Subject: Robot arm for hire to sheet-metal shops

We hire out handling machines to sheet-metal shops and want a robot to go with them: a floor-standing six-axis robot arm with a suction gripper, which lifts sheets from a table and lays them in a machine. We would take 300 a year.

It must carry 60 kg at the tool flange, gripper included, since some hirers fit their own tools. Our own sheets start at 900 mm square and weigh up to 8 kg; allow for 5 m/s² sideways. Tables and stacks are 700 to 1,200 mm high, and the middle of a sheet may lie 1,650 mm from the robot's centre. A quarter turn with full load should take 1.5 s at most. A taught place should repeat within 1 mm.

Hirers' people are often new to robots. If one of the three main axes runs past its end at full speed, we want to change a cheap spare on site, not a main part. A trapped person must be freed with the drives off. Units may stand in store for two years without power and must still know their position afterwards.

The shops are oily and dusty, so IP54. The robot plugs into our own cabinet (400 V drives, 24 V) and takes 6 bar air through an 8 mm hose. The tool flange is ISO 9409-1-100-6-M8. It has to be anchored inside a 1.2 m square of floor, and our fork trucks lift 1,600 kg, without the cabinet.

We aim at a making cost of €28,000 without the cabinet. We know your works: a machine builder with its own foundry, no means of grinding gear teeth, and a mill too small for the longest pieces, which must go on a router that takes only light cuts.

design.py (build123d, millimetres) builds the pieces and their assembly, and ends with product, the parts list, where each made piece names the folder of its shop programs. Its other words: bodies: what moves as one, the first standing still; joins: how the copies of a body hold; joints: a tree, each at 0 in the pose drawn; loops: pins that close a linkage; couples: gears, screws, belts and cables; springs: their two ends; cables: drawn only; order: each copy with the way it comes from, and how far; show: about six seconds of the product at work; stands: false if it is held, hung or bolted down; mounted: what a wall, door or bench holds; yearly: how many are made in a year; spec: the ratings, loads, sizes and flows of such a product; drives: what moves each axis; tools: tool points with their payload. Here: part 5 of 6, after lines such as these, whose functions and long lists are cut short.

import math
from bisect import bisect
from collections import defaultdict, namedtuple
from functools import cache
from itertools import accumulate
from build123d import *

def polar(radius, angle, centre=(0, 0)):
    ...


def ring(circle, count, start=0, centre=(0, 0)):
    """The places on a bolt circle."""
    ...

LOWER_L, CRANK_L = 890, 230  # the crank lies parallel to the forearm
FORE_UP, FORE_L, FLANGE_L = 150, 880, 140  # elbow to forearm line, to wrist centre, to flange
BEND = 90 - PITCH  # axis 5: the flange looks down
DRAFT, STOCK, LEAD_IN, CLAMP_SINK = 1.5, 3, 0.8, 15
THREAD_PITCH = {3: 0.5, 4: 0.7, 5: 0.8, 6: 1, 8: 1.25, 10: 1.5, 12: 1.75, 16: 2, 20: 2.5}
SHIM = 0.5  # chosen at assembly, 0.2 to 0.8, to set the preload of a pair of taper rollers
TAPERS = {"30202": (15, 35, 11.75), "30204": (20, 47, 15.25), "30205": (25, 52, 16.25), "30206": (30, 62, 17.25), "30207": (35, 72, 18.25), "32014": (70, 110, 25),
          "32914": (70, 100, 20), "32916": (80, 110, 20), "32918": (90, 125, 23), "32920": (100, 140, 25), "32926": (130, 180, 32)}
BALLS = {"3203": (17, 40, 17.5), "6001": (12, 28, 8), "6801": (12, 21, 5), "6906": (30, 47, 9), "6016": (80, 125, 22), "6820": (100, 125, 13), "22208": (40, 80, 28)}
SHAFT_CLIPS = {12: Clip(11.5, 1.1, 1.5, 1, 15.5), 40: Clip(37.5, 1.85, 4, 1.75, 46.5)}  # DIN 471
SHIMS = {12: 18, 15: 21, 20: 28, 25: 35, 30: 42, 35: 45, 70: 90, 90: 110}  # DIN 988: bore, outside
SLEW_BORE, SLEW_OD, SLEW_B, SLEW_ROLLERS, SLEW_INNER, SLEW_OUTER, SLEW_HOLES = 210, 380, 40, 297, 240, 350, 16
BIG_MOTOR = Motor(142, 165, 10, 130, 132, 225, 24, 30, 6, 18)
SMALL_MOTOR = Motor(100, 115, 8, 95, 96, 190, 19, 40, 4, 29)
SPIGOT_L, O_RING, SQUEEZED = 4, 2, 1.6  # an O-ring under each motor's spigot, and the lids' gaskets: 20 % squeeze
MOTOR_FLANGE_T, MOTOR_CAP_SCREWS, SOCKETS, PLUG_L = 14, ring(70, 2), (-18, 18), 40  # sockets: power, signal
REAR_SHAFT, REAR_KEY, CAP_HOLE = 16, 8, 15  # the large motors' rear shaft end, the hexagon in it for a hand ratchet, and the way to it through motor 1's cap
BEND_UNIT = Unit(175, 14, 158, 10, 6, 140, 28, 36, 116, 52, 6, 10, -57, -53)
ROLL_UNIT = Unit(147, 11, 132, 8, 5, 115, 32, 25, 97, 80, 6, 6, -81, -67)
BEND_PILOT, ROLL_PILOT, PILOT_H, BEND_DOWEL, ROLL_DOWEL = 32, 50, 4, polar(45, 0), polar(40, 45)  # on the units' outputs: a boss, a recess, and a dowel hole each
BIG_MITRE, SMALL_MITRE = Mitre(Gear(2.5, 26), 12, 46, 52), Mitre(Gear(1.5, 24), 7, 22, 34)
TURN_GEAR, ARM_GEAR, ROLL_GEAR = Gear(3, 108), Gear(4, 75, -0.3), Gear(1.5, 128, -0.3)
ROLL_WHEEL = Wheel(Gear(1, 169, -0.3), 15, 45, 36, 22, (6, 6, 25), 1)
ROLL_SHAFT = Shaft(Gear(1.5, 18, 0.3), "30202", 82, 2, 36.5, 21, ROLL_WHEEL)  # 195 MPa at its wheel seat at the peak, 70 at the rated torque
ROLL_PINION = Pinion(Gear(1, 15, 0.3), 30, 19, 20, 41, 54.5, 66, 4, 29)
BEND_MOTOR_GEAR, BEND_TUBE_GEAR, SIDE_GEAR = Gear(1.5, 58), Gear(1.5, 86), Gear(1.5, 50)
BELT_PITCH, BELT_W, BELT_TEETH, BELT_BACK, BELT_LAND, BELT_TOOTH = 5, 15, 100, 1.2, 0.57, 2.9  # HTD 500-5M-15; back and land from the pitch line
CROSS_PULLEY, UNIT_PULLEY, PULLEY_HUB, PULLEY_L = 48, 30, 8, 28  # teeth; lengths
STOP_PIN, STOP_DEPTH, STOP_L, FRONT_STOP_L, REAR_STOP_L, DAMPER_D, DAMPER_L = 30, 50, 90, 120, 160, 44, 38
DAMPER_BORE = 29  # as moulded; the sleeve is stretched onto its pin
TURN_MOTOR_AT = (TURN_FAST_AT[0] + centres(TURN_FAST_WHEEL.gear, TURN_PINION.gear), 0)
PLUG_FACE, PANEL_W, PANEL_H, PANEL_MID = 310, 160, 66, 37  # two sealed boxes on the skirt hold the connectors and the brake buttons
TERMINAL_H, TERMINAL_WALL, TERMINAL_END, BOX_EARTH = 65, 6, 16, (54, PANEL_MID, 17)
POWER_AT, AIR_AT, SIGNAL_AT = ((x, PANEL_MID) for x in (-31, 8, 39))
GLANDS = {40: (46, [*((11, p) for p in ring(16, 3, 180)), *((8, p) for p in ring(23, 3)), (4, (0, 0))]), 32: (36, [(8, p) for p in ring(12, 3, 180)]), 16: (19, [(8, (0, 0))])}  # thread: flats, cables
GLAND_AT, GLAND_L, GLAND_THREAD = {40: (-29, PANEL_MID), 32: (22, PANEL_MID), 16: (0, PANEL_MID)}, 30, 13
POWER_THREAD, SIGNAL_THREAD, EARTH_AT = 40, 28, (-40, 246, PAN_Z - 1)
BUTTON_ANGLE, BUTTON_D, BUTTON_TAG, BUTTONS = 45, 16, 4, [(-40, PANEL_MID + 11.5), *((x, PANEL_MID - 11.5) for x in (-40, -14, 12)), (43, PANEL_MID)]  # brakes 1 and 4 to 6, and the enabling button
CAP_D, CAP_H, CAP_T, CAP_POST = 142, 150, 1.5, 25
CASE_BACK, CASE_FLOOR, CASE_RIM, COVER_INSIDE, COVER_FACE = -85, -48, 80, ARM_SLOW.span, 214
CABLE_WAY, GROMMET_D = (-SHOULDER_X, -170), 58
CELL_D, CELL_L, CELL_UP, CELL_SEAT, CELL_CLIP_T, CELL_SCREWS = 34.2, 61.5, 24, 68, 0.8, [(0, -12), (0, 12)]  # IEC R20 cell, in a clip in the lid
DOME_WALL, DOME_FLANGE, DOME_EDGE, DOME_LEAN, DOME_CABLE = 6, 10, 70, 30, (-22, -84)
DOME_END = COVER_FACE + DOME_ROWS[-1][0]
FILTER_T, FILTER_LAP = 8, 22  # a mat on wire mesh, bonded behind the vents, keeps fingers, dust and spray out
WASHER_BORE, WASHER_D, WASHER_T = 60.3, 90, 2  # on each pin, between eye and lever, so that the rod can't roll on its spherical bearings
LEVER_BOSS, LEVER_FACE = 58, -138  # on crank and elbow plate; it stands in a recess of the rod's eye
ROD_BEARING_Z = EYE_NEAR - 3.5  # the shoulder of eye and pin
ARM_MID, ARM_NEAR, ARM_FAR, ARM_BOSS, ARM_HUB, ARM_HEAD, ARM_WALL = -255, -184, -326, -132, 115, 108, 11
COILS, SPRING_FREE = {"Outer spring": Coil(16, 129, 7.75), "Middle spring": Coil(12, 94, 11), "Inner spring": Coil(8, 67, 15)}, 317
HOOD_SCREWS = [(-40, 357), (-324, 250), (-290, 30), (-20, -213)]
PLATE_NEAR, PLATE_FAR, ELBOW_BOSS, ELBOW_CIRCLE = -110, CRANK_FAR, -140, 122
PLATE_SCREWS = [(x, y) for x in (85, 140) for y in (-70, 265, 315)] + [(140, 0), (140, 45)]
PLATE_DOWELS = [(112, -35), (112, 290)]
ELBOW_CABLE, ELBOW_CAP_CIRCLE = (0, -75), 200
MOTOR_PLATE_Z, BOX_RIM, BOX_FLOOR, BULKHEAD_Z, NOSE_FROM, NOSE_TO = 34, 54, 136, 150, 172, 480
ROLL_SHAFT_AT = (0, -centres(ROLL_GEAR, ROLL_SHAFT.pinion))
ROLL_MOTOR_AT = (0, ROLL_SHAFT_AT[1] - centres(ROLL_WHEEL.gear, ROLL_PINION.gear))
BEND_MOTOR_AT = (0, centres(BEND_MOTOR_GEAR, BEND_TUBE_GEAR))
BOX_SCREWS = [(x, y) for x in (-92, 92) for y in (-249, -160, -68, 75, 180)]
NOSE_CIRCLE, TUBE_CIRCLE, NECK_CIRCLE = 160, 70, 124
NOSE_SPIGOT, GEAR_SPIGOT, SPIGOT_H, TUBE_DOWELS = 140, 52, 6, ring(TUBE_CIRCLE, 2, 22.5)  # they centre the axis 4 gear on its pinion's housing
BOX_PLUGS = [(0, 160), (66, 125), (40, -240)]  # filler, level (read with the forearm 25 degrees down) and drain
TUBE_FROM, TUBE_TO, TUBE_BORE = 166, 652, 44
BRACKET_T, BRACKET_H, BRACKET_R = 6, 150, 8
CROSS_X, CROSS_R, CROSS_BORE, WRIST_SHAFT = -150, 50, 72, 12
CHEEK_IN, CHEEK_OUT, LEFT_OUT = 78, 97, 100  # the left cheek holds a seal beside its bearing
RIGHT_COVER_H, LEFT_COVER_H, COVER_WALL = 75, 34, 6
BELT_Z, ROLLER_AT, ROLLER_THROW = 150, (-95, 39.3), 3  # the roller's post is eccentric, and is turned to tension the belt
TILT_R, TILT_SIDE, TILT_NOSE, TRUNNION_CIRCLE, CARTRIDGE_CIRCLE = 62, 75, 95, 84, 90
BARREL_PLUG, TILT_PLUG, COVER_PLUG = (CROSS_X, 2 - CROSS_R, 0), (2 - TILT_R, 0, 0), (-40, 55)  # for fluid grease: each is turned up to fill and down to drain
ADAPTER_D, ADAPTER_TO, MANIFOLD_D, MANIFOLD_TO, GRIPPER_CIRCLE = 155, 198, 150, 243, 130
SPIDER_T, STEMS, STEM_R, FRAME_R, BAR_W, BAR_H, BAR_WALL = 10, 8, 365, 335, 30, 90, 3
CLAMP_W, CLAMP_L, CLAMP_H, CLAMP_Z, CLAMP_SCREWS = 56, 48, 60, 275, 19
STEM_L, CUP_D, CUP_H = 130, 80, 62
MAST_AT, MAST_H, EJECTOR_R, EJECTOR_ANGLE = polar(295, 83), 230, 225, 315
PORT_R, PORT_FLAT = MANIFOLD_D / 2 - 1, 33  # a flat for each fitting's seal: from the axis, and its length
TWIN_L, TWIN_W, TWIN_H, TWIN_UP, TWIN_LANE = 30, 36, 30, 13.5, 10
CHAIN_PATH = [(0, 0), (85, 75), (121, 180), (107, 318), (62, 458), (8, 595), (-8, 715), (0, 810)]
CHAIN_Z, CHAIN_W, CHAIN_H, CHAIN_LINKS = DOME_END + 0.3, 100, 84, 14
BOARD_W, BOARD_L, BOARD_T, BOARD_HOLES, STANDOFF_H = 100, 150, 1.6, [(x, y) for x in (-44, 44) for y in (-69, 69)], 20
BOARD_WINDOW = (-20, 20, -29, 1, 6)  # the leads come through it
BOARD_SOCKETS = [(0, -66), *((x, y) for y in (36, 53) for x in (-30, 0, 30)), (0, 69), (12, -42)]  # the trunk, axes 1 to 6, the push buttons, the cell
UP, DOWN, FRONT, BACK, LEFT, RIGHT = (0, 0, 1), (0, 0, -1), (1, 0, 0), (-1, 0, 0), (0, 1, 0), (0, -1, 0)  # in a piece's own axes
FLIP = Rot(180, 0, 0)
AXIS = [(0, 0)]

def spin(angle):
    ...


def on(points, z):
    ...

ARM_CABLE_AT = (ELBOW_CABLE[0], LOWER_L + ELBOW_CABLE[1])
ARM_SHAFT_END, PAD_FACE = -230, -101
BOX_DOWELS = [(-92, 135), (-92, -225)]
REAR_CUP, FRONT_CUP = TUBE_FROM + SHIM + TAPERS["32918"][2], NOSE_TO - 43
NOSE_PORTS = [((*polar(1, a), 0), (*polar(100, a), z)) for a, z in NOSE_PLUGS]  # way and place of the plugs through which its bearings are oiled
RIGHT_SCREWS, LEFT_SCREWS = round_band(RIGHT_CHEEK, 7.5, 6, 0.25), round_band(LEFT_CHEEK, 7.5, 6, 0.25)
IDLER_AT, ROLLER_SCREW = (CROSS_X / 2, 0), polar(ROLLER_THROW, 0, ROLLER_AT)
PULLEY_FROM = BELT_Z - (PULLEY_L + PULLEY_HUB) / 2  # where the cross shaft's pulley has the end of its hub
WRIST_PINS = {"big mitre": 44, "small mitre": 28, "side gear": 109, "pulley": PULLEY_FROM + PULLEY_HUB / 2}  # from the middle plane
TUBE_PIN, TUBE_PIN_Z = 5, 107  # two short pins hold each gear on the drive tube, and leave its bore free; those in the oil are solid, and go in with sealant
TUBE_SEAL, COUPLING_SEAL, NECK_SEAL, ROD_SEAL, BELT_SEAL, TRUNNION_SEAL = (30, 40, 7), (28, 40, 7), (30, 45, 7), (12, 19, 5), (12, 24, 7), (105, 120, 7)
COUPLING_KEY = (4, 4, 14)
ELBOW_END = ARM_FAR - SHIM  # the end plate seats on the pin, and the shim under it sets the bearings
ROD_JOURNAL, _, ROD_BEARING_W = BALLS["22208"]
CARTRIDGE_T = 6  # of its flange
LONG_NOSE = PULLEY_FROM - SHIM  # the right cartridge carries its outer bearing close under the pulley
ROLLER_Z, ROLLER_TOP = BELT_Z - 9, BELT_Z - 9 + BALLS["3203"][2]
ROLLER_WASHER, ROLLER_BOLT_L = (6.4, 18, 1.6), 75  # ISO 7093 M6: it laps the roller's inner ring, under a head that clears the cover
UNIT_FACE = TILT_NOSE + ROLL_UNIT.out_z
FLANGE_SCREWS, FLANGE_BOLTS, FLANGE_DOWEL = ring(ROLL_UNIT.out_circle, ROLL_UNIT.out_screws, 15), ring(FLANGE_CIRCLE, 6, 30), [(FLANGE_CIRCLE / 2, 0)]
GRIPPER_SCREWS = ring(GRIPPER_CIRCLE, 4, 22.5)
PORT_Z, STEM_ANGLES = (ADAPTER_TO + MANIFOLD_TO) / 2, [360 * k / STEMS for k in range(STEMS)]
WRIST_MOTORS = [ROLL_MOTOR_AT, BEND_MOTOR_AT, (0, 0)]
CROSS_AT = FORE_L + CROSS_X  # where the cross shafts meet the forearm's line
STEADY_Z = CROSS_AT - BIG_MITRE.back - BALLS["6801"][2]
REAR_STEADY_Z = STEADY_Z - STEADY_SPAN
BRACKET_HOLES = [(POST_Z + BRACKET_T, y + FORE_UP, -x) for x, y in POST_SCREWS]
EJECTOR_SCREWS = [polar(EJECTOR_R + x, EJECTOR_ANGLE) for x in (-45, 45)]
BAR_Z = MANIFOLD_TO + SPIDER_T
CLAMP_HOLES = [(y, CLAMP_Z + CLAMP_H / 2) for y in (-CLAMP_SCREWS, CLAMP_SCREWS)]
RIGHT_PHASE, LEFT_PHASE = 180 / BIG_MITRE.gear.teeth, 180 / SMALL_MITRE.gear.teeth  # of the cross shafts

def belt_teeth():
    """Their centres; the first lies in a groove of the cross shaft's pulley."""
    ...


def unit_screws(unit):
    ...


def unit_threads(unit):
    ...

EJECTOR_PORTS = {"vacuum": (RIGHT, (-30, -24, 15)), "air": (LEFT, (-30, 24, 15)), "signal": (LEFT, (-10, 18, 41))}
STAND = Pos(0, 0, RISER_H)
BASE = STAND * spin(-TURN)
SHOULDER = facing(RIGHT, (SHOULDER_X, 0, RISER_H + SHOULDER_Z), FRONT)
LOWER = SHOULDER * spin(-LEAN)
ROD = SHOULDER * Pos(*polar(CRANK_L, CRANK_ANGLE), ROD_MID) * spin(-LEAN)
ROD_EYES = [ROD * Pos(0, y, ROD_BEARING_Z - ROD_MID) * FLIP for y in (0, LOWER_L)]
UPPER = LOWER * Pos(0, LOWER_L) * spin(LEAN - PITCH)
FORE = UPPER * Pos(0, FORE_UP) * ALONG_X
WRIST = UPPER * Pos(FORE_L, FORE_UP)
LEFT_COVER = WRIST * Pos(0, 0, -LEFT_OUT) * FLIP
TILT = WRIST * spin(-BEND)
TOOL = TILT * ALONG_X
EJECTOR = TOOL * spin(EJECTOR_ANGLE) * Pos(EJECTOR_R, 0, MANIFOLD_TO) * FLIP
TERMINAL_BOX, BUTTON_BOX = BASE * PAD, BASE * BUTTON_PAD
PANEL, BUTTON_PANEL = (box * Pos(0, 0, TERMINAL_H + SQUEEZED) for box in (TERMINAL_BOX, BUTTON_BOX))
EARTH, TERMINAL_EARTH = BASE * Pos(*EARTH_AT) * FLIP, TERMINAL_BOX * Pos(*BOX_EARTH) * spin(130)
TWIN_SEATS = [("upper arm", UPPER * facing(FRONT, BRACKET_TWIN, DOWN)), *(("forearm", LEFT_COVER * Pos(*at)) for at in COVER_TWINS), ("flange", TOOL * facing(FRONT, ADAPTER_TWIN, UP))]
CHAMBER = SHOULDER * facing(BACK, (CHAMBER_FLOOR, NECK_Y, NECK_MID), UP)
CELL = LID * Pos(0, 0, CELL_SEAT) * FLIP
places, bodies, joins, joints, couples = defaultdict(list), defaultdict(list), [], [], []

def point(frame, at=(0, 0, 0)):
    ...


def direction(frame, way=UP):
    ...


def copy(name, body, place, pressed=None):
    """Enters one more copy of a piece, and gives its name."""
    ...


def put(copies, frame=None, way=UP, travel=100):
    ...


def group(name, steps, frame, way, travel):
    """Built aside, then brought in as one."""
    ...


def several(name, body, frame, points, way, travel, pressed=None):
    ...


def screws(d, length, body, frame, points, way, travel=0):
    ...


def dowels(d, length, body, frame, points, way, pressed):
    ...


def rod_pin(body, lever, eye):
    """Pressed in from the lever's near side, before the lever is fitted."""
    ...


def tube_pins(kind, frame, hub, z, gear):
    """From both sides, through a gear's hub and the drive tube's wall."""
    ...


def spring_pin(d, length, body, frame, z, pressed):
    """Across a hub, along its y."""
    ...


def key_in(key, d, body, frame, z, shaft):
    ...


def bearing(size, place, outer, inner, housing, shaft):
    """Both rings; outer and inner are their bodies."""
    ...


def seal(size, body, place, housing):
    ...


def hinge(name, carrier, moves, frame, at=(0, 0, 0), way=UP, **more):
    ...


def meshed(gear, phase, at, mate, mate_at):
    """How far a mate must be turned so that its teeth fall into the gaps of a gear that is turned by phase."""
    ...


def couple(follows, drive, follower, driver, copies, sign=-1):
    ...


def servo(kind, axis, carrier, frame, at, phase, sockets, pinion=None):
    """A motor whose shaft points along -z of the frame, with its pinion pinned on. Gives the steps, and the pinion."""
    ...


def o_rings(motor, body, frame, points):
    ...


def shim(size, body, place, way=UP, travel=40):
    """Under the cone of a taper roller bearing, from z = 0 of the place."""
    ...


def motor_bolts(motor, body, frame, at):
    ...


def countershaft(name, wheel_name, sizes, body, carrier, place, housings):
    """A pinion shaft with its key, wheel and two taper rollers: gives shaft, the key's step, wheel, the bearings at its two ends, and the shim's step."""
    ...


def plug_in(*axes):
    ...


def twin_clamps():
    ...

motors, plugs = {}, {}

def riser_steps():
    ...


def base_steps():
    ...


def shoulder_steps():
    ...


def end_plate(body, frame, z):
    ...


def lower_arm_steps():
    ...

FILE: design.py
def upper_arm_steps():
    housing, nose, plate = copy("Upper housing", "upper arm", FORE), copy("Nose cone", "upper arm", FORE), copy("Motor plate", "upper arm", FORE)
    tube_, gear = copy("Forearm", "forearm", FORE), copy("Axis 4 gear", "forearm", FORE)
    phase = meshed(ROLL_GEAR, 0, (0, 0), ROLL_SHAFT.pinion, ROLL_SHAFT_AT)
    shaft, key, wheel, front, rear, rear_shim = countershaft("Axis 4 shaft", "Axis 4 wheel", ROLL_SHAFT, "shaft 4", "upper arm", FORE * Pos(*ROLL_SHAFT_AT, BOX_FLOOR) * spin(phase) * FLIP, (housing, plate))
    back = FORE * Pos(0, 0, MOTOR_PLATE_Z) * Rot(0, 180, 0)  # the motors' frame: their shafts point forward
    roll_motor, pinion = servo("Small", 4, "upper arm", back, (*ROLL_MOTOR_AT, 0), 180 - meshed(ROLL_WHEEL.gear, phase, ROLL_SHAFT_AT, ROLL_PINION.gear, ROLL_MOTOR_AT), 0, ("Axis 4 pinion", ROLL_PINION))
    bend_phase = meshed(BEND_TUBE_GEAR, 0, (0, 0), BEND_MOTOR_GEAR, BEND_MOTOR_AT)
    servo("Small", 5, "upper arm", back, (*BEND_MOTOR_AT, 0), 180 - bend_phase, 0)
    twist_motor, _ = servo("Small", 6, "upper arm", back, (0, 0, 0), 0, 0)
    geared = FORE * Pos(*BEND_MOTOR_AT, MOTOR_PLATE_Z) * spin(bend_phase)
    motor_gear = copy("Axis 5 motor gear", "motor 5", geared, motors[5][1])
    drive_tube = copy("Drive tube", "drive tube", FORE)
    tube_gear = copy("Drive tube gear", "drive tube", FORE, drive_tube)
    coupling, drive_rod = copy("Coupling", "motor 6", FORE, motors[6][1]), copy("Drive rod", "motor 6", FORE)
    mitres = FORE * Pos(0, 0, CROSS_AT) * FLIP
    big, small = copy("Large mitre gear, bore 30", "drive tube", mitres, drive_tube), copy("Small mitre gear", "motor 6", mitres, drive_rod)
    hinge("axis 4", "upper arm", "forearm", FORE, (0, 0, FRONT_CUP), range=[-200, 200])
    for name, centre in (("shaft 4", ROLL_SHAFT_AT), ("motor 4", ROLL_MOTOR_AT), ("motor 5", BEND_MOTOR_AT)):
        hinge(name, "upper arm", name, FORE, (*centre, BOX_RIM))
    for name in ("drive tube", "motor 6"):  # geared to the wrist, so their angles count from the forearm, though both motors sit on the upper arm
        hinge(name, "forearm", name, FORE, (0, 0, TUBE_TO))
    couple("shaft 4", "axis 4", ROLL_SHAFT.pinion, ROLL_GEAR, [shaft, gear])
    couple("motor 4", "shaft 4", ROLL_PINION.gear, ROLL_WHEEL.gear, [pinion, wheel])
    couple("motor 5", "drive tube", BEND_MOTOR_GEAR, BEND_TUBE_GEAR, [motor_gear, tube_gear])
    bench = [put(housing), put(front, FORE, DOWN),
             *group("nose", [put(nose), put(bearing("32918", FORE * Pos(0, 0, REAR_CUP) * FLIP, "upper arm", "forearm", nose, tube_), FORE, DOWN),
                             put(bearing("32920", FORE * Pos(0, 0, FRONT_CUP), "upper arm", "forearm", nose, tube_), FORE), put(seal((110, 140, 12), "upper arm", FORE * Pos(0, 0, NOSE_TO - 1) * FLIP, nose), FORE),
                             *(several("Flush plug", "upper arm", FORE, [at], way, 20) for way, at in NOSE_PORTS)], FORE, UP, 80),
             several("Oil plug M16", "upper arm", FORE, on(BOX_PLUGS, NOSE_FROM - 5), UP, 20),
             screws(10, 45, "upper arm", FORE, on(ring(NOSE_CIRCLE, 8, 22.5), BOX_FLOOR + 11), DOWN, 140), put(tube_, FORE, UP, 330), shim("32918", "forearm", FORE * Pos(0, 0, TUBE_FROM), DOWN, 120),
             dowels(8, 20, "forearm", FORE, on(TUBE_DOWELS, TUBE_FROM + 10), DOWN, tube_) | {"travel": 130},
             *group("axis 4 gear", [put(gear), put(seal(TUBE_SEAL, "forearm", FORE * Pos(0, 0, TUBE_FROM + SPIGOT_H - 2) * FLIP, gear), FORE, UP, 20)], FORE, DOWN, 125), screws(8, 45, "forearm", FORE, on(ring(TUBE_CIRCLE, 8), 136), DOWN, 130),
             put(bearing("6906", FORE * Pos(0, 0, 123), "forearm", "drive tube", gear, drive_tube), FORE, DOWN), *group("axis 4 shaft", [put(shaft), key, put(wheel, FORE, DOWN), rear_shim], FORE, DOWN, 110), put(rear, FORE, DOWN),
             *group("drive tube", [put(drive_tube), put(tube_gear, FORE, DOWN), *tube_pins("Dowel", FORE, 44, TUBE_PIN_Z, tube_gear),
                                   put(seal(COUPLING_SEAL, "drive tube", FORE * Pos(0, 0, 78) * FLIP, tube_gear), FORE, DOWN, 20)], FORE, DOWN, 650),
             put(seal(NECK_SEAL, "forearm", FORE * Pos(0, 0, TUBE_TO - 12), tube_), FORE), put(bearing("6906", FORE * Pos(0, 0, TUBE_TO - 4), "forearm", "drive tube", tube_, drive_tube), FORE), put(copy("Thrust sleeve", "drive tube", FORE), FORE),
             put(big, FORE), *tube_pins("Spring pin", mitres, BIG_MITRE.hub, WRIST_PINS["big mitre"], big),
             dowels(8, 30, "upper arm", FORE, on(BOX_DOWELS, BOX_RIM + 13), DOWN, housing),
             *group("motor plate", [put(plate), o_rings(SMALL_MOTOR, "upper arm", back, on(WRIST_MOTORS, 0)), put(motors[5], back), motor_bolts(SMALL_MOTOR, "upper arm", back, (*BEND_MOTOR_AT, 0)), put(motor_gear, FORE), spring_pin(4, 28, "motor 5", geared, SMALL_MOTOR.pin_at, motor_gear)], FORE, DOWN, 80),
             screws(8, 35, "upper arm", FORE, on(BOX_SCREWS, MOTOR_PLATE_Z), DOWN), *group("motor 4", roll_motor, back, UP, 80), motor_bolts(SMALL_MOTOR, "upper arm", back, (*ROLL_MOTOR_AT, 0)),
             *group("motor 6", [*twist_motor, put(coupling, FORE), spring_pin(4, 28, "motor 6", FORE, MOTOR_PLATE_Z + SMALL_MOTOR.pin_at, coupling)], back, UP, 80), motor_bolts(SMALL_MOTOR, "upper arm", back, (0, 0, 0)),
             *group("drive rod", [put(drive_rod), put(small, FORE), spring_pin(4, 20, "motor 6", mitres, WRIST_PINS["small mitre"], small),
                                  put(copy("Spacer", "motor 6", mitres), FORE, DOWN, 630),
                                  put(bearing("6801", FORE * Pos(0, 0, STEADY_Z), "drive tube", "motor 6", drive_tube, drive_rod), FORE, DOWN, 630),
                                  put(copy("Long spacer", "motor 6", FORE * Pos(0, 0, REAR_STEADY_Z)), FORE, DOWN, 630),
                                  put(bearing("6801", FORE * Pos(0, 0, REAR_STEADY_Z), "drive tube", "motor 6", drive_tube, drive_rod), FORE, DOWN, 630),
                                  put(seal(ROD_SEAL, "drive tube", FORE * Pos(0, 0, REAR_STEADY_Z - ROD_SEAL[2]), drive_tube), FORE, DOWN, 630), key_in(COUPLING_KEY, WRIST_SHAFT, "motor 6", FORE, 85, drive_rod)], FORE, UP, 650)]
    side, pin = copy("Elbow plate", "upper arm", UPPER), copy("Elbow pin", "upper arm", UPPER)
    bench += [dowels(12, 32, "upper arm", UPPER, on(PLATE_DOWELS, PLATE_NEAR + 16), DOWN, housing), *group("elbow plate", [put(side), rod_pin("upper arm", side, ROD_EYES[1])], UPPER, DOWN, 100),
              screws(12, 35, "upper arm", UPPER, on(PLATE_SCREWS, PLATE_FAR + 2), DOWN), put(pin, UPPER, DOWN), screws(12, 45, "upper arm", UPPER, on(ring(ELBOW_CIRCLE, 8, 22.5), ELBOW_BOSS - 20), DOWN),
              put(copy("Small grommet", "upper arm", UPPER * Pos(0, 0, PLATE_NEAR - 21), side), UPPER, UP, 25), *plug_in(4, 5, 6), put(copy("Hood", "upper arm", UPPER), UPPER, UP, 270), screws(6, 25, "upper arm", UPPER, on(HOOD_SCREWS, PLATE_FAR + 8), DOWN, 35)]
    head = LOWER * Pos(0, LOWER_L)
    hinge("elbow", "lower arm", "upper arm", head, (0, 0, ARM_MID), DOWN)
    rod_ = copy("Rod", "rod", ROD)
    eyes = list(zip(("crank", "upper arm"), ROD_EYES))
    hinge("rod foot", "crank", "rod", ROD, way=DOWN)
    rod_group = [put(rod_), *(put(bearing("22208", eye, "rod", body, rod_, f"Rod pin-{k + 1}"), eye, UP, 45) for k, (body, eye) in enumerate(eyes)),
                 put([copy("Circlip", "rod", eye * Pos(0, 0, ROD_BEARING_W)) for eye in ROD_EYES], ROD, DOWN, 20)]
    return [put(bearing("32014", head * Pos(0, 0, ARM_NEAR - 39), "lower arm", "upper arm", "Lower arm-1", pin), head), put(seal((90, 110, 12), "lower arm", head * Pos(0, 0, ARM_NEAR) * FLIP, "Lower arm-1"), head),
            put(bearing("32014", head * Pos(0, 0, ARM_FAR + 25) * FLIP, "lower arm", "upper arm", "Lower arm-1", pin), head, DOWN), *group("upper arm", bench, UPPER, UP, 200),
            shim("32014", "upper arm", UPPER * Pos(0, 0, ELBOW_END), DOWN), *end_plate("upper arm", UPPER, ELBOW_END),
            put(copy("Elbow cap", "lower arm", head), head, DOWN), screws(6, 35, "lower arm", head, on(ring(ELBOW_CAP_CIRCLE, 4, 45), ARM_FAR - 24), DOWN, 80),
            put([copy("Thrust washer", body, eye * Pos(0, 0, ROD_BEARING_Z - LEVER_FACE)) for body, eye in eyes], ROD, DOWN, 45),
            *group("rod", rod_group, ROD, DOWN, 48), put([copy(f"Shaft circlip {ROD_JOURNAL}", body, eye * Pos(0, 0, ROD_BEARING_W)) for body, eye in eyes], ROD, DOWN, 20)]

def cross_shaft(name, body, carrier, place, mitre, holder, nose=103):
    """A shaft with its mitre gear and two ball bearings in their holder; z points away from the gear."""
    shaft = copy(name, body, place)
    gear, inner = copy(mitre, body, place, shaft), SMALL_MITRE.back if holder.startswith("Trunnion") else BIG_MITRE.back
    small = mitre.startswith("Small")
    steps = [put(holder)]
    if holder.startswith("Long"):
        steps.append(put(seal(BELT_SEAL, carrier, place * Pos(0, 0, inner + 9 + BELT_SEAL[2]) * FLIP, holder), place, DOWN, 25))
    steps += [put(bearing("6001", place * Pos(0, 0, inner), carrier, body, holder, shaft), place, DOWN, 20), put(bearing("6001", place * Pos(0, 0, nose - 8), carrier, body, holder, shaft), place, UP, 20), put(shaft, place, UP, 110)]
    if small and inner > SMALL_MITRE.back:
        steps.append(put(copy("Spacer", body, place), place, DOWN, 45))
    return [*steps, put(gear, place, DOWN, 40), spring_pin(4, 20 if small else 40, body, place, WRIST_PINS["small mitre" if small else "big mitre"], gear)], shaft, gear


def strain_wave(name, place, carrier, output, out_spin, generator, in_spin):
    return [copy(f"{name} case", carrier, place), copy(f"{name} output", output, place * spin(out_spin)), copy(f"{name} input", generator, place * spin(in_spin))]


def wrist_steps():
    housing, tilt = copy("Wrist housing", "forearm", WRIST), copy("Tilting body", "wrist", TILT)
    cross = (CROSS_X, 0)
    tooth = max(belt_teeth(), key=lambda centre: centre.X)
    wheel_phase = math.degrees(math.atan2(tooth.Y, tooth.X))
    idler_phase = meshed(SIDE_GEAR, LEFT_PHASE, cross, SIDE_GEAR, IDLER_AT)
    side_phase = meshed(SIDE_GEAR, idler_phase, IDLER_AT, SIDE_GEAR, (0, 0))
    right, left, centre = WRIST * Pos(*cross) * spin(RIGHT_PHASE), WRIST * Pos(*cross) * spin(LEFT_PHASE) * FLIP, WRIST * spin(side_phase) * FLIP
    right_steps, right_shaft, right_mitre = cross_shaft("Right cross shaft", "right cross", "forearm", right, "Large mitre gear, bore 12", copy("Long cartridge", "forearm", WRIST * Pos(*cross)), LONG_NOSE)
    left_steps, left_shaft, left_mitre = cross_shaft("Left cross shaft", "left cross", "forearm", left, "Small mitre gear", copy("Cartridge", "forearm", WRIST * Pos(*cross) * FLIP))
    trunnion = copy("Trunnion", "wrist", TILT * FLIP)
    centre_steps, centre_shaft, centre_mitre = cross_shaft("Left cross shaft", "centre shaft", "wrist", centre, "Small mitre gear", trunnion)
    seat = WRIST * Pos(0, 0, CHEEK_OUT + BEND_UNIT.flange_t) * FLIP
    bend_unit = strain_wave("Axis 5 reducer", seat, "forearm", "wrist", BEND, "generator 5", -wheel_phase)
    last_phase = 180 / SMALL_MITRE.gear.teeth + side_phase - BEND
    twist_unit = strain_wave("Axis 6 reducer", TOOL * Pos(0, 0, TILT_NOSE), "wrist", "flange", 0, "generator 6", -last_phase)
    last = TOOL * spin(-last_phase)
    last_mitre = copy("Small mitre gear", "generator 6", last, twist_unit[2])
    driven = WRIST * spin(wheel_phase) * Pos(0, 0, 2 * BELT_Z - PULLEY_FROM) * FLIP
    large, small = copy("Large pulley", "right cross", right * Pos(0, 0, PULLEY_FROM), right_shaft), copy("Small pulley", "generator 5", driven, bend_unit[2])
    belt, post = copy("Toothed belt", "forearm", WRIST), copy("Roller post", "forearm", WRIST * Pos(*ROLLER_AT))
    roller = bearing("3203", WRIST * Pos(*ROLLER_AT, ROLLER_Z), "roller", "forearm", None, post)
    first, third = copy("Side gear", "left cross", left, left_shaft), copy("Side gear", "centre shaft", centre, centre_shaft)
    stud = WRIST * Pos(*IDLER_AT) * spin(idler_phase) * FLIP
    idler_pin, idler = copy("Idler pin", "forearm", stud, housing), copy("Idler", "idler", stud)
    hinge("axis 5", "forearm", "wrist", WRIST, (0, 0, TILT_SIDE + 10), DOWN, range=[-120 - BEND, 120 - BEND])
    hinge("axis 6", "wrist", "flange", TOOL, (0, 0, TILT_NOSE + 12), range=[-400, 400])
    for name, carrier, at in (("generator 5", "forearm", (0, 0, 135)), ("right cross", "forearm", (*cross, 80)), ("left cross", "forearm", (*cross, -80)), ("idler", "forearm", (*IDLER_AT, -118)),
                              ("roller", "forearm", (*ROLLER_AT, BELT_Z)), ("centre shaft", "wrist", (0, 0, -80))):
        hinge(name, carrier, name, WRIST, at, DOWN)
    hinge("generator 6", "wrist", "generator 6", TOOL, (0, 0, TILT_NOSE - 28))
    couples.append({"follows": "generator 5", "drive": "axis 5", "ratio": -80, "between": [bend_unit[2], bend_unit[1]], "unit": True})
    couples.append({"follows": "generator 6", "drive": "axis 6", "ratio": -50, "between": [twist_unit[2], twist_unit[1]], "unit": True})
    couples.append({"follows": "right cross", "drive": "generator 5", "between": [large, small], "belt": belt})
    couples.append({"follows": "roller", "drive": "generator 5", "between": [roller[0], small], "belt": belt, "crossed": True})
    couple("drive tube", "right cross", BIG_MITRE.gear, BIG_MITRE.gear, ["Large mitre gear, bore 30-1", right_mitre])
    couple("centre shaft", "generator 6", SMALL_MITRE.gear, SMALL_MITRE.gear, [centre_mitre, last_mitre])
    couple("idler", "centre shaft", SIDE_GEAR, SIDE_GEAR, [idler, third])
    couple("left cross", "idler", SIDE_GEAR, SIDE_GEAR, [first, idler])
    couple("motor 6", "left cross", SMALL_MITRE.gear, SMALL_MITRE.gear, ["Small mitre gear-1", left_mitre], 1)
    cheeks = {UP: CHEEK_OUT, DOWN: LEFT_OUT}
    cartridge_screws = lambda way: screws(5, 16, "forearm", WRIST, on(ring(CARTRIDGE_CIRCLE, 3, 180, cross), (cheeks[way] + CARTRIDGE_T) * way[2]), way)
    cover_screws = lambda points, way: screws(5, 30, "forearm", WRIST, on(points, (cheeks[way] + 22) * way[2]), way, 85)
    bench = [put(housing), put(tilt, WRIST, FRONT, 180), dowels(8, 20, "wrist", TILT, on([BEND_DOWEL], TILT_SIDE - 10), UP, tilt) | {"travel": 40}, put(bend_unit, WRIST), screws(6, 30, "forearm", seat, on(unit_screws(BEND_UNIT), 0), DOWN),
             screws(10, 50, "wrist", TILT, on(unit_threads(BEND_UNIT), 40), DOWN, 200), *group("trunnion", centre_steps, WRIST, DOWN, 100),
             put(seal(TRUNNION_SEAL, "forearm", WRIST * Pos(0, 0, -CHEEK_IN - 1.5) * FLIP, housing), WRIST, DOWN),
             put(bearing("6820", WRIST * Pos(0, 0, -LEFT_OUT), "forearm", "wrist", housing, trunnion), WRIST, DOWN), screws(6, 30, "wrist", TILT, on(ring(TRUNNION_CIRCLE, 4, 45), 10 - LEFT_OUT), DOWN, 45),
             *group("axis 6 reducer", [put(twist_unit), put(last_mitre, TOOL, DOWN, 40), spring_pin(4, 20, "generator 6", last, WRIST_PINS["small mitre"], last_mitre)], TOOL, UP, 100),
             screws(5, 20, "wrist", TOOL, on(unit_screws(ROLL_UNIT), TILT_NOSE + ROLL_UNIT.flange_t), UP), dowels(8, 20, "flange", TOOL, on([ROLL_DOWEL], UNIT_FACE - 10), UP, twist_unit[1]),
             put(copy("Tool flange", "flange", TOOL), TOOL), screws(6, 25, "flange", TOOL, on(FLANGE_SCREWS, FLANGE_L - 7), UP, 35),
             *group("right cartridge", right_steps, WRIST, UP, 90), cartridge_screws(UP), put(copy(f"Shim {WRIST_SHAFT}x{SHIMS[WRIST_SHAFT]}", "right cross", right * Pos(0, 0, LONG_NOSE)), WRIST, UP, 35),
             *group("belt", [put([large, small]), put(belt) | {"in_place": "wound"}], WRIST, UP, 45), spring_pin(4, 28, "right cross", right, WRIST_PINS["pulley"], large), spring_pin(4, 28, "generator 5", driven, PULLEY_HUB / 2, small),
             *group("roller", [put(post), put(roller, WRIST, UP, 25)], WRIST, UP, 70), several("Large washer", "forearm", WRIST, on([ROLLER_SCREW], ROLLER_TOP), UP, 20),
             several(f"Bolt M6x{ROLLER_BOLT_L}", "forearm", WRIST, on([ROLLER_SCREW], ROLLER_TOP + ROLLER_WASHER[2]), UP, ROLLER_BOLT_L + 5),
             *group("left cartridge", left_steps, WRIST, DOWN, 100), cartridge_screws(DOWN),
             put(first, WRIST, DOWN), spring_pin(4, 24, "left cross", left, WRIST_PINS["side gear"], first), put(third, WRIST, DOWN), spring_pin(4, 24, "centre shaft", centre, WRIST_PINS["side gear"], third),
             put(idler_pin, WRIST, DOWN), *group("idler", [put(idler), put(bearing("6001", stud * Pos(0, 0, 114), "idler", "forearm", idler, idler_pin), stud)], WRIST, DOWN, 40),
             put(copy(f"Shaft circlip {WRIST_SHAFT}", "forearm", stud * Pos(0, 0, 122)), WRIST, DOWN, 20),
             put(copy("Right cover", "forearm", WRIST * Pos(0, 0, CHEEK_OUT)), WRIST), cover_screws(RIGHT_SCREWS, UP), put(copy("Left cover", "forearm", LEFT_COVER), WRIST, DOWN), cover_screws(LEFT_SCREWS, DOWN),
             several("Oil plug M12", "forearm", WRIST, [BARREL_PLUG], RIGHT, 20), several("Oil plug M12", "wrist", TILT, [TILT_PLUG], BACK, 20),
             several("Oil plug M12", "forearm", LEFT_COVER, on([COVER_PLUG], LEFT_COVER_H - 1), UP, 20)]
    return [*group("wrist", bench, FORE, UP, 100), *(screws(8, 30, "forearm", FORE, [at], DOWN) for at in on(ring(NECK_CIRCLE, 8, 22.5), TUBE_TO - 14))]


def gripper_steps():
    sides = [TOOL * spin(a) for a in STEM_ANGLES]
    spider = copy("Spider", "flange", TOOL * Pos(0, 0, MANIFOLD_TO))
    bars = [copy("Frame bar", "flange", side) for side in sides]
    joins.extend([bar, spider, "weld"] for bar in bars)
    frame = [put(spider), *(put(bar, TOOL) for bar in bars)]
    for side in sides:
        frame += [put(copy("Stem clamp", "flange", side), side, FRONT), screws(6, 60, "flange", side, [(FRAME_R + CLAMP_L, y, z) for y, z in CLAMP_HOLES], FRONT),
                  several("Nut M6", "flange", side, [(FRAME_R - BAR_WALL, y, z) for y, z in CLAMP_HOLES], BACK, 40)]
    stems = ring(2 * STEM_R, STEMS)
    frame += [several("Stem", "flange", TOOL, on(stems, CLAMP_Z + CLAMP_H), UP, 90), several("Suction cup", "flange", TOOL, on(stems, CLAMP_Z + CLAMP_H + STEM_L), UP, 20),
              several("Mast", "flange", TOOL, on([MAST_AT], MANIFOLD_TO), DOWN, 20), put(copy("Ejector", "flange", EJECTOR), TOOL, DOWN),
              screws(6, 20, "flange", TOOL, on([MAST_AT, *EJECTOR_SCREWS], BAR_Z), UP)]
    manifold = [put(copy("Manifold", "flange", TOOL)), *(several("Hose fitting", "flange", side, [(PORT_R, 0, PORT_Z)], FRONT, 15) for side in sides), several("Hose fitting", "flange", TOOL, on(AXIS, MANIFOLD_TO), UP, 15)]
    return [dowels(8, 20, "flange", TOOL, on(FLANGE_DOWEL, FLANGE_L - 10), UP, "Tool flange-1"), put(copy("Adapter", "flange", TOOL), TOOL), screws(8, 35, "flange", TOOL, on(FLANGE_BOLTS, ADAPTER_TO - 38), UP, 80),
            *group("manifold", manifold, TOOL, UP, 40), *group("gripper", frame, TOOL, UP, 60), screws(8, 70, "flange", TOOL, on(GRIPPER_SCREWS, BAR_Z), UP)]


def chain_steps():
    ends = (("stand", SHOULDER * Pos(0, 0, DOME_END)), ("upper arm", UPPER * Pos(0, 0, DOME_END)))
    hinge("chain foot", "stand", "chain", SHOULDER, (0, 0, CHAIN_Z + CHAIN_W / 2), DOWN)
    return [put(copy("Chain bracket", "upper arm", UPPER), UPPER, UP, 120), screws(8, 20, "upper arm", UPPER, BRACKET_HOLES, FRONT), put([copy(name, "chain", LOWER * Pos(0, 0, CHAIN_Z)) for name in ("Link chain", "Chain end")], SHOULDER),
            put([copy("Chain pin", body, end) for body, end in ends], SHOULDER, UP, 120), *(screws(12, 120, body, end, on(AXIS, CHAIN_W - 2), UP, 135) for body, end in ends),
            several("Nut M12", "upper arm", ends[1][1], on(AXIS, -BRACKET_T), DOWN, 25)]


order = [step for steps in (riser_steps, base_steps, shoulder_steps, lower_arm_steps, upper_arm_steps, wrist_steps, gripper_steps, chain_steps, twin_clamps) for step in steps()]

# ================================================================ what is made and what is bought
WHITE, GREY_IRON, IRON, LIGHT, GEAR_STEEL, TOUGH = "#e4e6ea paint", "cast iron", "ductile iron", "aluminium A356", "case-hardening steel 16MnCr5", "alloy steel 42CrMo4"
MADE = [
    ("mild steel S235", WHITE, ["Riser floor", "Riser column", "Gusset", "Riser top", "Chain bracket", "Can", "Can foot", "Can head"]),
    (GREY_IRON, WHITE, ["Base", "Oil pan", "Stand", "Gear cover"]),
    (IRON, WHITE, ["Gear case", "Upright", "Crank", "Rod", "Lower arm", "Elbow plate", "Wrist housing", "Tilting body"]),
    (LIGHT, WHITE, ["Dome", "Board lid", "Hood", "Upper housing", "Nose cone", "Right cover", "Left cover", "Terminal box", "Button box"]),
    (GEAR_STEEL, "bright steel", ["Axis 1 gear", "Axis 1 slow shaft", "Axis 1 slow wheel", "Axis 1 fast shaft", "Axis 1 fast wheel", "Axis 1 pinion", "Arm gear",
     "Crank gear", "Arm slow shaft", "Crank slow shaft", "Shoulder slow wheel", "Shoulder fast shaft", "Shoulder fast wheel", "Shoulder pinion", "Axis 4 gear",
     "Axis 4 shaft", "Axis 4 wheel", "Axis 4 pinion"]),
    ("spring steel", "blackened steel", list(COILS)),
    (TOUGH, "bright steel", ["Arm shaft", "Elbow pin", "Rod pin", "Foot pin", "Pull rod", "Seal ring", "Axis 5 motor gear", "Drive tube gear",
     "Side gear", "Idler", "Idler pin", "Trunnion"]),
    ("steel C45", "bright steel", ["Standpipe", "End plate", "Piston", "Coupling", "Cartridge", "Spacer", "Long spacer", "Drive tube", "Drive rod", "Right cross shaft",
     "Left cross shaft", "Long cartridge", "Roller post", "Thrust sleeve", "Axis 1 stop pin"]),
    ("steel C45", WHITE, ["Carrier", "Forearm", "Tool flange", "Foot bracket", "Stop holder"]),
    ("steel C45", "blackened steel", ["Chain pin"]),
    ("rubber NBR", "black rubber", ["Lid gasket", "Box gasket"]),
    ("aluminium 5052-H32", WHITE, ["Motor cap", "Connector plate", "Button plate"]),
    ("aluminium 6061-T6", WHITE, ["Elbow cap", "Adapter", "Mast"]),
    ("aluminium 6061-T6", "aluminium", ["Motor plate", "Stem clamp"]),
    ("aluminium 6061-T6", "#8d948f paint", ["Spider", "Frame bar"]),
    ("aluminium 6061-T6", "#2b1d1c paint", ["Manifold"]),
    ("FR4", "green plastic", ["Board"]),
]
pieces = {name: {"folder": name.lower().replace(" ", "_"), "material": material, "finish": finish} for material, finish, names in MADE for name in names}


def buy(names, article, material, finish, grams=None, **more):
    for name, weight in zip(*(([names], [grams]) if isinstance(names, str) else (names, grams))):
        pieces[name] = {"bought": article, "material": material, "finish": finish, **({"grams": round(weight)} if weight else {}), **more}


def thread(d, start, end, male=False, pitch=None):
    return {"male": male, "d": d, "pitch": pitch or THREAD_PITCH[d], "from": list(start), "to": list(end)}


# Screws are 12.9 and go in with thread locker. Oil-tight joints (pan, gear cover, motor plate, nose, seal ring, cartridges, left cover) have anaerobic flange sealant.
for name in places:
    kind, _, size = name.rpartition(" ")
    if kind == "Screw":
        pieces[name] = {"bought": f"ISO4762 {size}"}
    elif kind == "Bolt":
        pieces[name] = {"bought": f"ISO4017 {size}"}
    elif kind == "Nut":
        pieces[name] = {"bought": f"ISO4032 {size}"}
    elif kind == "Dowel":
        pieces[name] = {"bought": f"ISO2338 {size}"}
    elif kind == "Hardened pin":
        buy(name, f"hardened dowel pin ISO 8735 {size.replace('x', ' x ')}, with a thread to draw it", "bearing steel", "ground steel")
    elif kind == "Stop pin":
        buy(name, f"parallel pin ISO 2338 {size.replace('x', ' x ')}, unhardened steel C45", "steel C45", "bright steel")
    elif kind == "O-ring":
        buy(name, f"O-ring {size.replace('x', ' x ')}, nbr 70", "rubber NBR", "black rubber")
    elif kind == "Shim":
        buy(name, f"shim ring DIN 988 {size.replace('x', ' x ')} x {SHIM}", "spring steel", "bright steel")
    elif kind == "Key":
        buy(name, f"parallel key DIN6885 A {size.replace('x', ' x ')}, steel C45", "steel C45", "bright steel")
    elif kind == "Spring pin":
        buy(name, f"slotted spring pin ISO 8752 {size.replace('x', ' x ')}", "spring steel", "blackened steel")
    elif kind == "Seal":
        if size != "ring":
            buy(name, f"rotary shaft seal {size.replace('x', ' x ')}, nbr", "rubber NBR", "black rubber")
for size, (bore, od, width) in (TAPERS | BALLS).items():
    kind, rings = ("taper roller", ("cup", "cone")) if size in TAPERS else ("sealed ball", ("outer ring", "inner ring"))
    article = "sealed spherical roller bearing BS2-2208-2RS, greased for life" if size == "22208" else f"{kind} bearing {size}"
    buy([f"Bearing {size} {part}" for part in rings], f"{article}, {bore} x {od} x {width}", "bearing steel", "ground steel", [None] * 2)
buy(["Slewing ring outer", "Slewing ring inner"], "bolted crossed roller bearing 210 x 380 x 40, sealed, with two dowel holes and two grease ports in the inner ring's face, static 281 kN", "bearing steel", "ground steel", [11895, 9405])
pieces["Slewing ring inner"]["threads"] = [thread(12, (*p, SLEW_B), (*p, 0)) for p in ring(SLEW_INNER, SLEW_HOLES)]
buy(["Large motor case", "Large motor rotor"], "AC servo motor 142, IP 65, 400 V 4.7 kW, 15 N m, 45 peak, with resolver, thermistor and 24 V brake 28 N m, sealed cross-drilled shaft, and sealed rear shaft end with an 8 mm hexagon socket", "steel", "black paint", [14500, 4500])
pieces["Large motor case"]["threads"] = [thread(5, (*p, BIG_MOTOR.length), (*p, BIG_MOTOR.length - 10)) for p in MOTOR_CAP_SCREWS]
buy(["Small motor case", "Small motor rotor"], "AC servo motor 100, IP 65, 400 V 1.5 kW, 4.8 N m, 14 peak, with resolver, thermistor and 24 V brake 9 N m, sealed cross-drilled shaft", "steel", "black paint", [5200, 1600])
for axis, unit, article, finish, grams in ((5, BEND_UNIT, "40, 80 to 1, 268 N m", "grey steel", [4800, 1700, 700]), (6, ROLL_UNIT, "32, 50 to 1, 99 N m", WHITE, [2600, 1000, 400])):
    buy([f"Axis {axis} reducer {part}" for part in ("case", "output", "input")], f"strain wave reducer, sealed high-torque unit {article}, input shaft, crossed roller output with pilot and dowel hole", "alloy steel", finish, grams)
    pieces[f"Axis {axis} reducer output"]["threads"] = [thread(unit.out_screw, (*p, unit.out_z), (*p, unit.out_z - 2 * unit.out_screw - 2)) for p in unit_threads(unit)]
buy("Large mitre gear, bore 30", "hardened mitre gear, module 2.5, 26 teeth, bore 30", "alloy steel", "blackened steel", 230)
buy("Large mitre gear, bore 12", "hardened mitre gear, module 2.5, 26 teeth, bore 12", "alloy steel", "blackened steel", 350)
buy("Small mitre gear", "hardened mitre gear, module 1.5, 24 teeth, bore 12", "alloy steel", "blackened steel", 60)
buy("Toothed belt", f"timing belt HTD {BELT_TEETH * BELT_PITCH}-5M-{BELT_W}, endless", "rubber NBR", "black rubber", 32)
for name, teeth in (("Large pulley", CROSS_PULLEY), ("Small pulley", UNIT_PULLEY)):
    buy(name, f"timing pulley HTD 5M, {teeth} teeth, {BELT_W} mm belt, bore {WRIST_SHAFT}, hub cross-drilled", "aluminium", "aluminium")
buy("Thrust washer", f"thrust washer {WASHER_BORE} x {WASHER_D} x {WASHER_T}, graphite bronze, picked to take up the bearing's end play", "phosphor bronze", "bronze")
buy("Flush plug", "screw plug DIN 906 M16x1.5", "steel", "blackened steel", threads=[thread(16, (0, 0, 0), (0, 0, -10), True, 1.5)])
buy("Cap plug", f"ribbed blanking plug {CAP_HOLE} mm, with a lip", "rubber NBR", "black rubber")
buy("Push button", f"panel push button {BUTTON_D} mm, momentary, flush, IP 65, 24 V DC 5 A", "stainless steel 304", "bright steel", 14, threads=[thread(BUTTON_D, (0, 0, 0), (0, 0, -15), True, 1)])
buy("Button nut", f"panel nut M{BUTTON_D}x1", "brass", "nickel", threads=[thread(BUTTON_D, (0, 0, 0), (0, 0, 3), False, 1)])
for d in (12, 16):
    buy(f"Oil plug M{d}", f"magnetic oil plug M{d}x1.5 with seal", "steel", "blackened steel", threads=[thread(d, (0, 0, 0), (0, 0, -12), True, 1.5)])
for d, height, stud in ((3, STANDOFF_H, 6), (5, CAP_POST, 8)):
    buy(f"Standoff M{d}", f"hexagon standoff M{d} x {height}, male and female", "brass", "brass", threads=[thread(d, (0, 0, 0), (0, 0, -stud), True), thread(d, (0, 0, height), (0, 0, height - 2.5 * d))])
buy("Circlip", "bore circlip DIN 472 80 x 2.5", "spring steel", "blackened steel", flexible=True)
for d, sizes in SHAFT_CLIPS.items():
    buy(f"Shaft circlip {d}", f"shaft circlip DIN 471 {d} x {sizes.thickness}", "spring steel", "blackened steel", flexible=True)
buy("Eye bush", "plain bush 25 x 30 x 40, graphite bronze", "phosphor bronze", "bronze")
buy("Guide bush", "plain bush 28 x 32 x 16, graphite bronze", "phosphor bronze", "bronze")
buy("Damper", f"hollow buffer {DAMPER_BORE} x {DAMPER_D} x {DAMPER_L}, polyurethane 90 Shore A", "rubber PU", "black plastic", 37)
buy("Large grommet", "split cable grommet 58 x 43, whose foam insert grips the harness", "rubber NBR", "black rubber")
buy("Small grommet", "split cable grommet 44 x 24, whose foam insert grips the harness", "rubber NBR", "black rubber")
buy("Dome grommet", "split cable grommet 44 x 20, whose foam insert grips hose and lead", "rubber NBR", "black rubber")
for d, (_, holes) in GLANDS.items():
    buy(f"Gland M{d}", f"cable gland M{d}x1.5, IP 68, with strain relief, sealing ring and {len(holes)}-hole insert", "PA6", "grey plastic", threads=[thread(d, (0, 0, 0), (0, 0, -GLAND_THREAD), True, 1.5)])
    buy(f"Gland nut M{d}", f"gland lock nut M{d}x1.5", "brass", "nickel", threads=[thread(d, (0, 0, 0), (0, 0, 5), False, 1.5)])
buy("Twin clamp", "twin pipe clamp DIN 3015-3, 2 x 8 mm, with cover plate", "PP", "black plastic", 40)
buy("Vent filter", f"filter mat {FILTER_T} mm, IP 54, on stainless wire mesh", "foam", "white plastic", 35)
buy("Breather", "flat breather plug M12x1.5 with sintered filter", "brass", "brass", threads=[thread(12, (0, 0, 0), (0, 0, -8), True, 1.5)])
buy("Grease nipple", "grease nipple DIN 71412 A M8x1", "steel", "zinc steel", threads=[thread(8, (0, 0, 0), (0, 0, -5.5), True, 1)])
buy("Backup cell", "lithium thionyl chloride cell ER34615, 3.6 V 19 Ah, not rechargeable, with fuse, lead and JST XH plug", "steel", "#5b3f8c plastic", 110)
buy("Cell clip", "spring clip for a 34 mm cell", "spring steel", "nickel", flexible=True)
buy("Large washer", "large washer ISO7093 M6, 18 x 1.6", "steel", "zinc steel")
buy("Lock washer", "toothed lock washer DIN 6798 A 6.4", "spring steel", "zinc steel")
buy("Earth lug", "ring cable lug M6, 4 mm2", "copper", "nickel")
buy("Stop pad", "stop pad 100 x 68 x 14, polyurethane on a steel back", "steel and polyurethane", "black plastic", 330)
buy("Hole cap", "sealing cap for a 17 mm counterbore", "HDPE", "white plastic")
buy("Small hole cap", f"sealing cap for a {CLAMP_SINK} mm counterbore", "HDPE", "white plastic")
buy("Window plug", "blanking plug 64 x 40", "rubber NBR", "black rubber")
for kind, d, contacts, grams in (("Power", POWER_THREAD, "630 V, 19 contacts of 32 A", 210), ("Signal", SIGNAL_THREAD, "250 V, 19 contacts of 10 A", 110)):
    buy(f"{kind} connector", f"circular panel connector M{d}, {contacts}, keyed, IP 67", "brass", "nickel", grams, threads=[thread(d, (0, 0, 0), (0, 0, -22), True, 1.5)])
    buy(f"{kind} connector nut", f"panel nut M{d}x1.5", "brass", "nickel", threads=[thread(d, (0, 0, 0), (0, 0, 5), False, 1.5)])
buy("Link chain", "energy chain 100 x 84, 14 links, with a pivoting end bracket", "PA6-GF30", "black plastic", 2700)
buy("Chain end", pieces["Link chain"]["bought"], "steel", "zinc steel")
buy("Motor plug", "keyed push-pull motor plug, 22 mm, IP 65, with cable clamp", "brass", "nickel", 60)
buy("Air bulkhead", "push-in bulkhead union M16x1.5 for 8 mm hose", "brass", "nickel", threads=[thread(16, (0, 0, 0), (0, 0, -24), True, 1.5)])
buy("Bulkhead nut", "panel nut M16x1.5", "brass", "nickel", threads=[thread(16, (0, 0, 0), (0, 0, 4), False, 1.5)])
buy("Stem", "sprung level compensator M20x1.5 for a suction cup, G1/4, stroke 40, with push-in fitting", "brass", "#6b3320 paint", 420,
    threads=[thread(20, (0, 0, 0), (0, 0, -CLAMP_H - 4), True, 1.5), thread(13.16, (0, 0, STEM_L), (0, 0, STEM_L - 12), False, 1.337)])
buy("Suction cup", "long bellows suction cup 80 mm, 3.5 folds, G1/4 male, with a flow valve that shuts when the cup is open", "silicone", "white plastic", 110, threads=[thread(13.16, (0, 0, 0), (0, 0, -9), True, 1.337)])
buy("Hose fitting", "push-in fitting M10x1 with sealing ring, for 8 mm hose", "brass", "nickel", 16, threads=[thread(10, (0, 0, 0), (0, 0, -8), True, 1)])
buy("Ejector", "vacuum ejector 6 bar with 24 V supply and blow-off valves, filter, check valve and vacuum switch", "aluminium", "#b9b39a paint", 480, threads=[thread(6, (x, 0, 0), (x, 0, 14)) for x in (-45, 45)])

# ================================================================ harness
Stop = namedtuple("Stop", "body frame at way")


def lead(d, lane, *stops, finish="black rubber", first=1, alone=1):
    """A cable through stops. It keeps its lane in the bundle, (radius, angle), but for so many first stops and so many last ones."""
    ways = [Vector(direction(stop.frame, stop.way)).normalized() for stop in stops]
    through, across = [], Vector(0.3, 1, 0.2)
    for k, ((body, frame, at, _), ahead) in enumerate(zip(stops, ways)):
        middle = ahead + ways[max(k - 1, 0)]
        across = across - middle * (across.dot(ahead) / max(middle.dot(ahead), 0.01))
        across = (across - ahead * across.dot(ahead)).normalized()
        u, v = polar(*lane) if first <= k < len(stops) - alone else (0, 0)
        through.append([body, [round(c, 1) for c in Vector(point(frame, at)) + across * u + ahead.cross(across) * v], [round(c, 3) for c in ahead]])
    return {"d": d, "finish": finish, "through": through}


def along(body, frame, *stops):
    return [Stop(body, frame, at, way) for at, way in stops]


def into_plug(axis, k):
    body, at = plugs[axis][k]
    return along(body, at, ((0, 0, PLUG_L), DOWN))


def from_box(at, gland, hole, box=TERMINAL_BOX, depth=19, way=DOWN):
    """From the back of a connector or button, through a hole of a gland: three stops."""
    (x, y), (u, v) = GLAND_AT[gland], GLANDS[gland][1][hole][1]
    start = at if at == AIR_AT else (at[0] + u - 8 * (at == SIGNAL_AT), at[1] - v)
    return along("base", box, ((*start, TERMINAL_H + SQUEEZED - depth), way), ((x + u, y - v, GLAND_THREAD), DOWN), ((x + u, y - v, -GLAND_L), DOWN))


def from_board(k):
    """Up from the k-th socket, over, and down through the window."""
    x, y = BOARD_SOCKETS[k]
    middle = (BOARD_WINDOW[2] + BOARD_WINDOW[3]) / 2
    return along("stand", CHAMBER, ((x, y, STANDOFF_H + 8), UP), ((x / 2, (y + middle) / 2, STANDOFF_H + 48), (-x, middle - y, 0)), ((0, middle, STANDOFF_H), DOWN))


def back_along(stops):
    return [stop._replace(way=tuple(-c for c in stop.way)) for stop in stops[::-1]]


UP_AXIS_1 = [*along("base", BASE, ((0, 170, 12), (0, -1, -0.4)), ((0, 60, -22), RIGHT), ((0, 0, 40), UP), ((0, 0, 110), UP)), *along("stand", STAND, ((0, 0, 330), UP), ((0, 0, 410), UP))]
TO_DOME = along("stand", SHOULDER, ((*CABLE_WAY, 42), UP), ((*CABLE_WAY, COVER_FACE + 6), UP), ((-145, -178, COVER_FACE + 52), FRONT), ((-30, -168, COVER_FACE + 56), (1, 0.3, 0)), ((62, -80, COVER_FACE + 90), (0.3, 1, 0.4)))
UP_THE_ARM = [*along("stand", SHOULDER, ((48, -10, COVER_FACE + 105), (-0.7, 0.7, -0.2)), ((0, 0, COVER_FACE + 35), DOWN)),
              *along("lower arm", LOWER, ((0, 0, 170), DOWN), ((0, 0, ARM_SHAFT_END - 4), DOWN), ((0, 40, -270), LEFT), ((0, 150, -265), LEFT), ((0, 690, -240), LEFT), ((0, 760, -244), (0, 1, -0.2)), ((*ARM_CABLE_AT, -300), DOWN),
                     ((*ARM_CABLE_AT, ARM_FAR - 4), DOWN), ((0, LOWER_L - 38, ARM_FAR - 42), LEFT), ((0, LOWER_L, ARM_FAR - 4), UP)),
              *along("upper arm", UPPER, ((0, 0, ELBOW_BOSS - 20), UP), ((0, 0, PLATE_NEAR - 6), UP), ((-42, 4, -74), BACK), ((-160, 40, -76), (-1, 0.3, 0)), ((-235, 80, 0), UP))]


def to_wrist_motor(axis, k):
    x, y, _ = (UPPER.inverse() * plugs[axis][k][1] * Pos(0, 0, PLUG_L + 20)).position
    return [*along("upper arm", UPPER, ((x - 46, y, 114), FRONT)), *into_plug(axis, k)]


def to_shoulder_motor(axis, k):
    x, y, z = (SHOULDER.inverse() * plugs[axis][k][1] * Pos(0, 0, PLUG_L + 20)).position
    return [*along("stand", SHOULDER, ((x + 36, y, z - 48), UP)), *into_plug(axis, k)]


def from_motor_1():
    x = TURN_MOTOR_AT[0] - 42
    return [*back_along(into_plug(1, 1)), *along("base", BASE, ((x, 135, 365), DOWN), ((x, 160, 200), DOWN), ((x, 160, 75), DOWN), ((x - 70, 150, 25), BACK), ((200, 140, 22), BACK))]


def up_the_chain(z, side):
    """Out of the dome, in a hanging loop that gives axis 2 its slack, and through the chain to the upper arm."""
    path = Edge.make_spline([Vector(p) for p in CHAIN_PATH])
    x, y = DOME_CABLE[0], DOME_CABLE[1] + side
    return [*along("stand", SHOULDER, ((x + 28, y, DOME_END - 125), (-0.6, 0, 1)), ((x, y, DOME_END - 60), UP), ((x, y, DOME_END + 2), UP), ((x - 8, -150, z), (-0.3, -1, 0)), ((-105, -135, z), (-0.3, 1, 0))),
            *along("chain", LOWER * Plane((0, 0, z), x_dir=path @ (1 / CHAIN_LINKS), z_dir=UP).location, ((-25, -26, 0), (1, 0.1, 0)), ((30, -23, 0), (1, 0.2, 0))),
            *along("chain", LOWER, *(((*tuple(path @ (k / 7))[:2], z), tuple(path % (k / 7))) for k in range(1, 7)), ((-20, 810, z), (-0.2, 1, 0))),
            *along("upper arm", UPPER, ((-20, 62, z), (1, 0.5, 0)), ((150, 60, z - 30), (1, 0, -0.5)), ((250, 56 + 2 * side, z - 170), (0.3, -0.2, -1)))]


def over_the_wrist(lane):
    """Through the four clamps, with a loop for axis 4 and one for axes 5 and 6."""
    bracket, rear, front, adapter = (along(body, seat, *(((x, lane * way, TWIN_UP), FRONT) for x in (-TWIN_L / 2, TWIN_L / 2))) for (body, seat), way in zip(TWIN_SEATS, (1, -1, -1, -1)))
    return [*bracket, *along("upper arm", UPPER, ((340, -170 + lane, 60), (0.6, -0.8, -0.4)), ((570, -235 + lane, -70), (1, 0.4, -0.6))),
            *along("forearm", WRIST, ((-245 - lane, -130, -140), (0, 1, -0.2))), *rear, *front,
            *along("forearm", WRIST, ((90 + lane, -25, -215), (0.4, -0.6, -0.8))), *along("wrist", TILT, ((120, 5 + lane, -305), (0.2, -1, -0.1)), ((90, -55 + lane, -185), (0, 0.3, 1))), *adapter,
            *along("flange", TOOL, ((120, -8 + lane, 210), (1, -0.3, 0)), ((165 + lane, -45 + lane, 175), (0.1, -0.8, -0.6)), ((105 + lane, -105 - lane, 145), (-0.8, -0.6, 0)))]


# Supply, from the cabinet, which holds the six drives, the contactors and the stop chain that cuts them:
#   power connector:  3 x 400 V from each drive, and earth, which goes to the base's own screw and to each motor.
#                     Motors 1 to 3: 10 A, 30 A peak, 4 x 2.5 mm2; motors 4 to 6: 3.3 A, 10 A peak, 4 x 1 mm2.
#   signal connector: 24 V, 5 A, the brake release line, the thermistor loop and the RS-485 link, by the trunk to the board;
#                     24 V, 0.3 A, the supply valve, the blow-off valve and the vacuum switch by their own lead to the ejector.
#   air bulkhead:     6 bar to the ejector, and from it vacuum by the manifold to the eight cups, or air to blow the sheet off. A cup that is open shuts its own flow valve.
#                     They hold 1,600 N at -85 kPa: an oily 8 kg sheet at 8 m/s2 sideways, twice over.
# The board excites and reads the six resolvers, on its cell too, and feeds each brake (24 V, 0.7 A) through its own fuse, from the release line or from the
# push buttons on the base, which axes 2 and 3 don't have: one lead to the buttons, and one signal lead to each motor. It reads each brake's voltage back.
#   backup cell:      3.6 V, 19 Ah, by its own lead to the board: at 0.22 mA, eight years without supply. The board tests it under load each day, and it is changed with the supply on.
# All leads and the hose leave their box through a gland that grips them. All but motor 1's power lead and the base's earth go up the middle of axis 1, and twist there.
# The gripper's lie outside the wrist: the first loop is 985 long, and axis 4's whole range takes 850 of it; the second is 530, and axis 5's whole range with
# half a turn of axis 6 either way takes 450. That gives a sheet every heading; with the gripper fitted the controller keeps axis 6 within it.
POWER = [from_box(POWER_AT, 40, hole) for hole in range(7)]  # motors 1 to 6, and earth
OUT_OF_CHAMBER = along("stand", SHOULDER, ((-280, -194, -5), FRONT), ((-232, -186, -4), (1, 0.3, 0.2)))
INTO_CHAMBER = along("stand", SHOULDER, ((-245, -205, -5), (-1, 0.4, 0)))
EJECTOR_ENDS = {name: along("flange", EJECTOR, (tuple(p + 10 * w for p, w in zip(at, way)), tuple(-w for w in way))) for name, (way, at) in EJECTOR_PORTS.items()}

cables = [lead(4, (0, 0), *POWER[6], *along("base", BASE, ((12, 250, 52), (-0.8, -0.3, 0.5))), *along("base", EARTH, ((16, 0, 3.2), BACK)), finish="#8fb02a plastic"),
          lead(4, (0, 0), *along("base", PANEL, ((POWER_AT[0] + 12, PANEL_MID + 12, -19), DOWN), ((10, PANEL_MID + 21, -43), FRONT)), *along("base", TERMINAL_EARTH, ((16, 0, 3.2), BACK)), finish="#8fb02a plastic"),
          lead(3, (0, 0), *along("stand", CELL, ((0, CELL_L / 2, CELL_UP), LEFT), ((30, 55, 35), FRONT), ((45, 0, 48), RIGHT), ((25, -40, 58), BACK), ((14, 5, 70), (0, 1, 0.5))),
               *along("stand", CHAMBER, ((*BOARD_SOCKETS[8], STANDOFF_H + 8), DOWN))),
          lead(11, (0, 0), *back_along(into_plug(1, 0)), *along("base", BASE, ((570, 125, 385), (1, -0.4, -0.3)), ((640, -20, 330), (0.1, -1, -0.3)), ((645, -190, 250), (0, -0.3, -1)), ((630, -110, 100), (-0.4, 0.8, -0.5)),
                                                               ((330, 20, 22), (-1, 0.3, 0)), ((90, 170, 28), (-1, 1, 0))), *back_along(POWER[0])),
          lead(6, (17, 100), *from_motor_1(), *UP_AXIS_1[1:], *INTO_CHAMBER, *back_along(from_board(1))),
          lead(8, (17, 260), *from_box(SIGNAL_AT, 32, 1), *UP_AXIS_1, *INTO_CHAMBER, *back_along(from_board(0)), first=3),
          *(lead(11, (15.5, 180 * k), *POWER[axis - 1], *UP_AXIS_1, *TO_DOME, *to_shoulder_motor(axis, 0), first=3) for k, axis in enumerate((2, 3))),
          *(lead(6, (15.5, 90 + 180 * k), *from_board(axis), *OUT_OF_CHAMBER, *TO_DOME, *to_shoulder_motor(axis, 1)) for k, axis in enumerate((2, 3))),
          *(lead(8, (4.7, 120 * k), *POWER[axis - 1], *UP_AXIS_1, *TO_DOME, *UP_THE_ARM, *to_wrist_motor(axis, 0), first=3) for k, axis in enumerate((4, 5, 6))),
          *(lead(6, (8.3, 60 + 120 * k), *from_board(axis), *OUT_OF_CHAMBER, *TO_DOME, *UP_THE_ARM, *to_wrist_motor(axis, 1)) for k, axis in enumerate((4, 5, 6))),
          lead(8, (17, 315), *from_box((BUTTONS[-1][0] - BUTTON_TAG, PANEL_MID), 16, 0, BUTTON_BOX, 24, BACK), *along("base", BASE, ((-95, 150, 14), (0.5, -0.6, -0.4))), *UP_AXIS_1[1:], *INTO_CHAMBER, *back_along(from_board(7)), first=3),
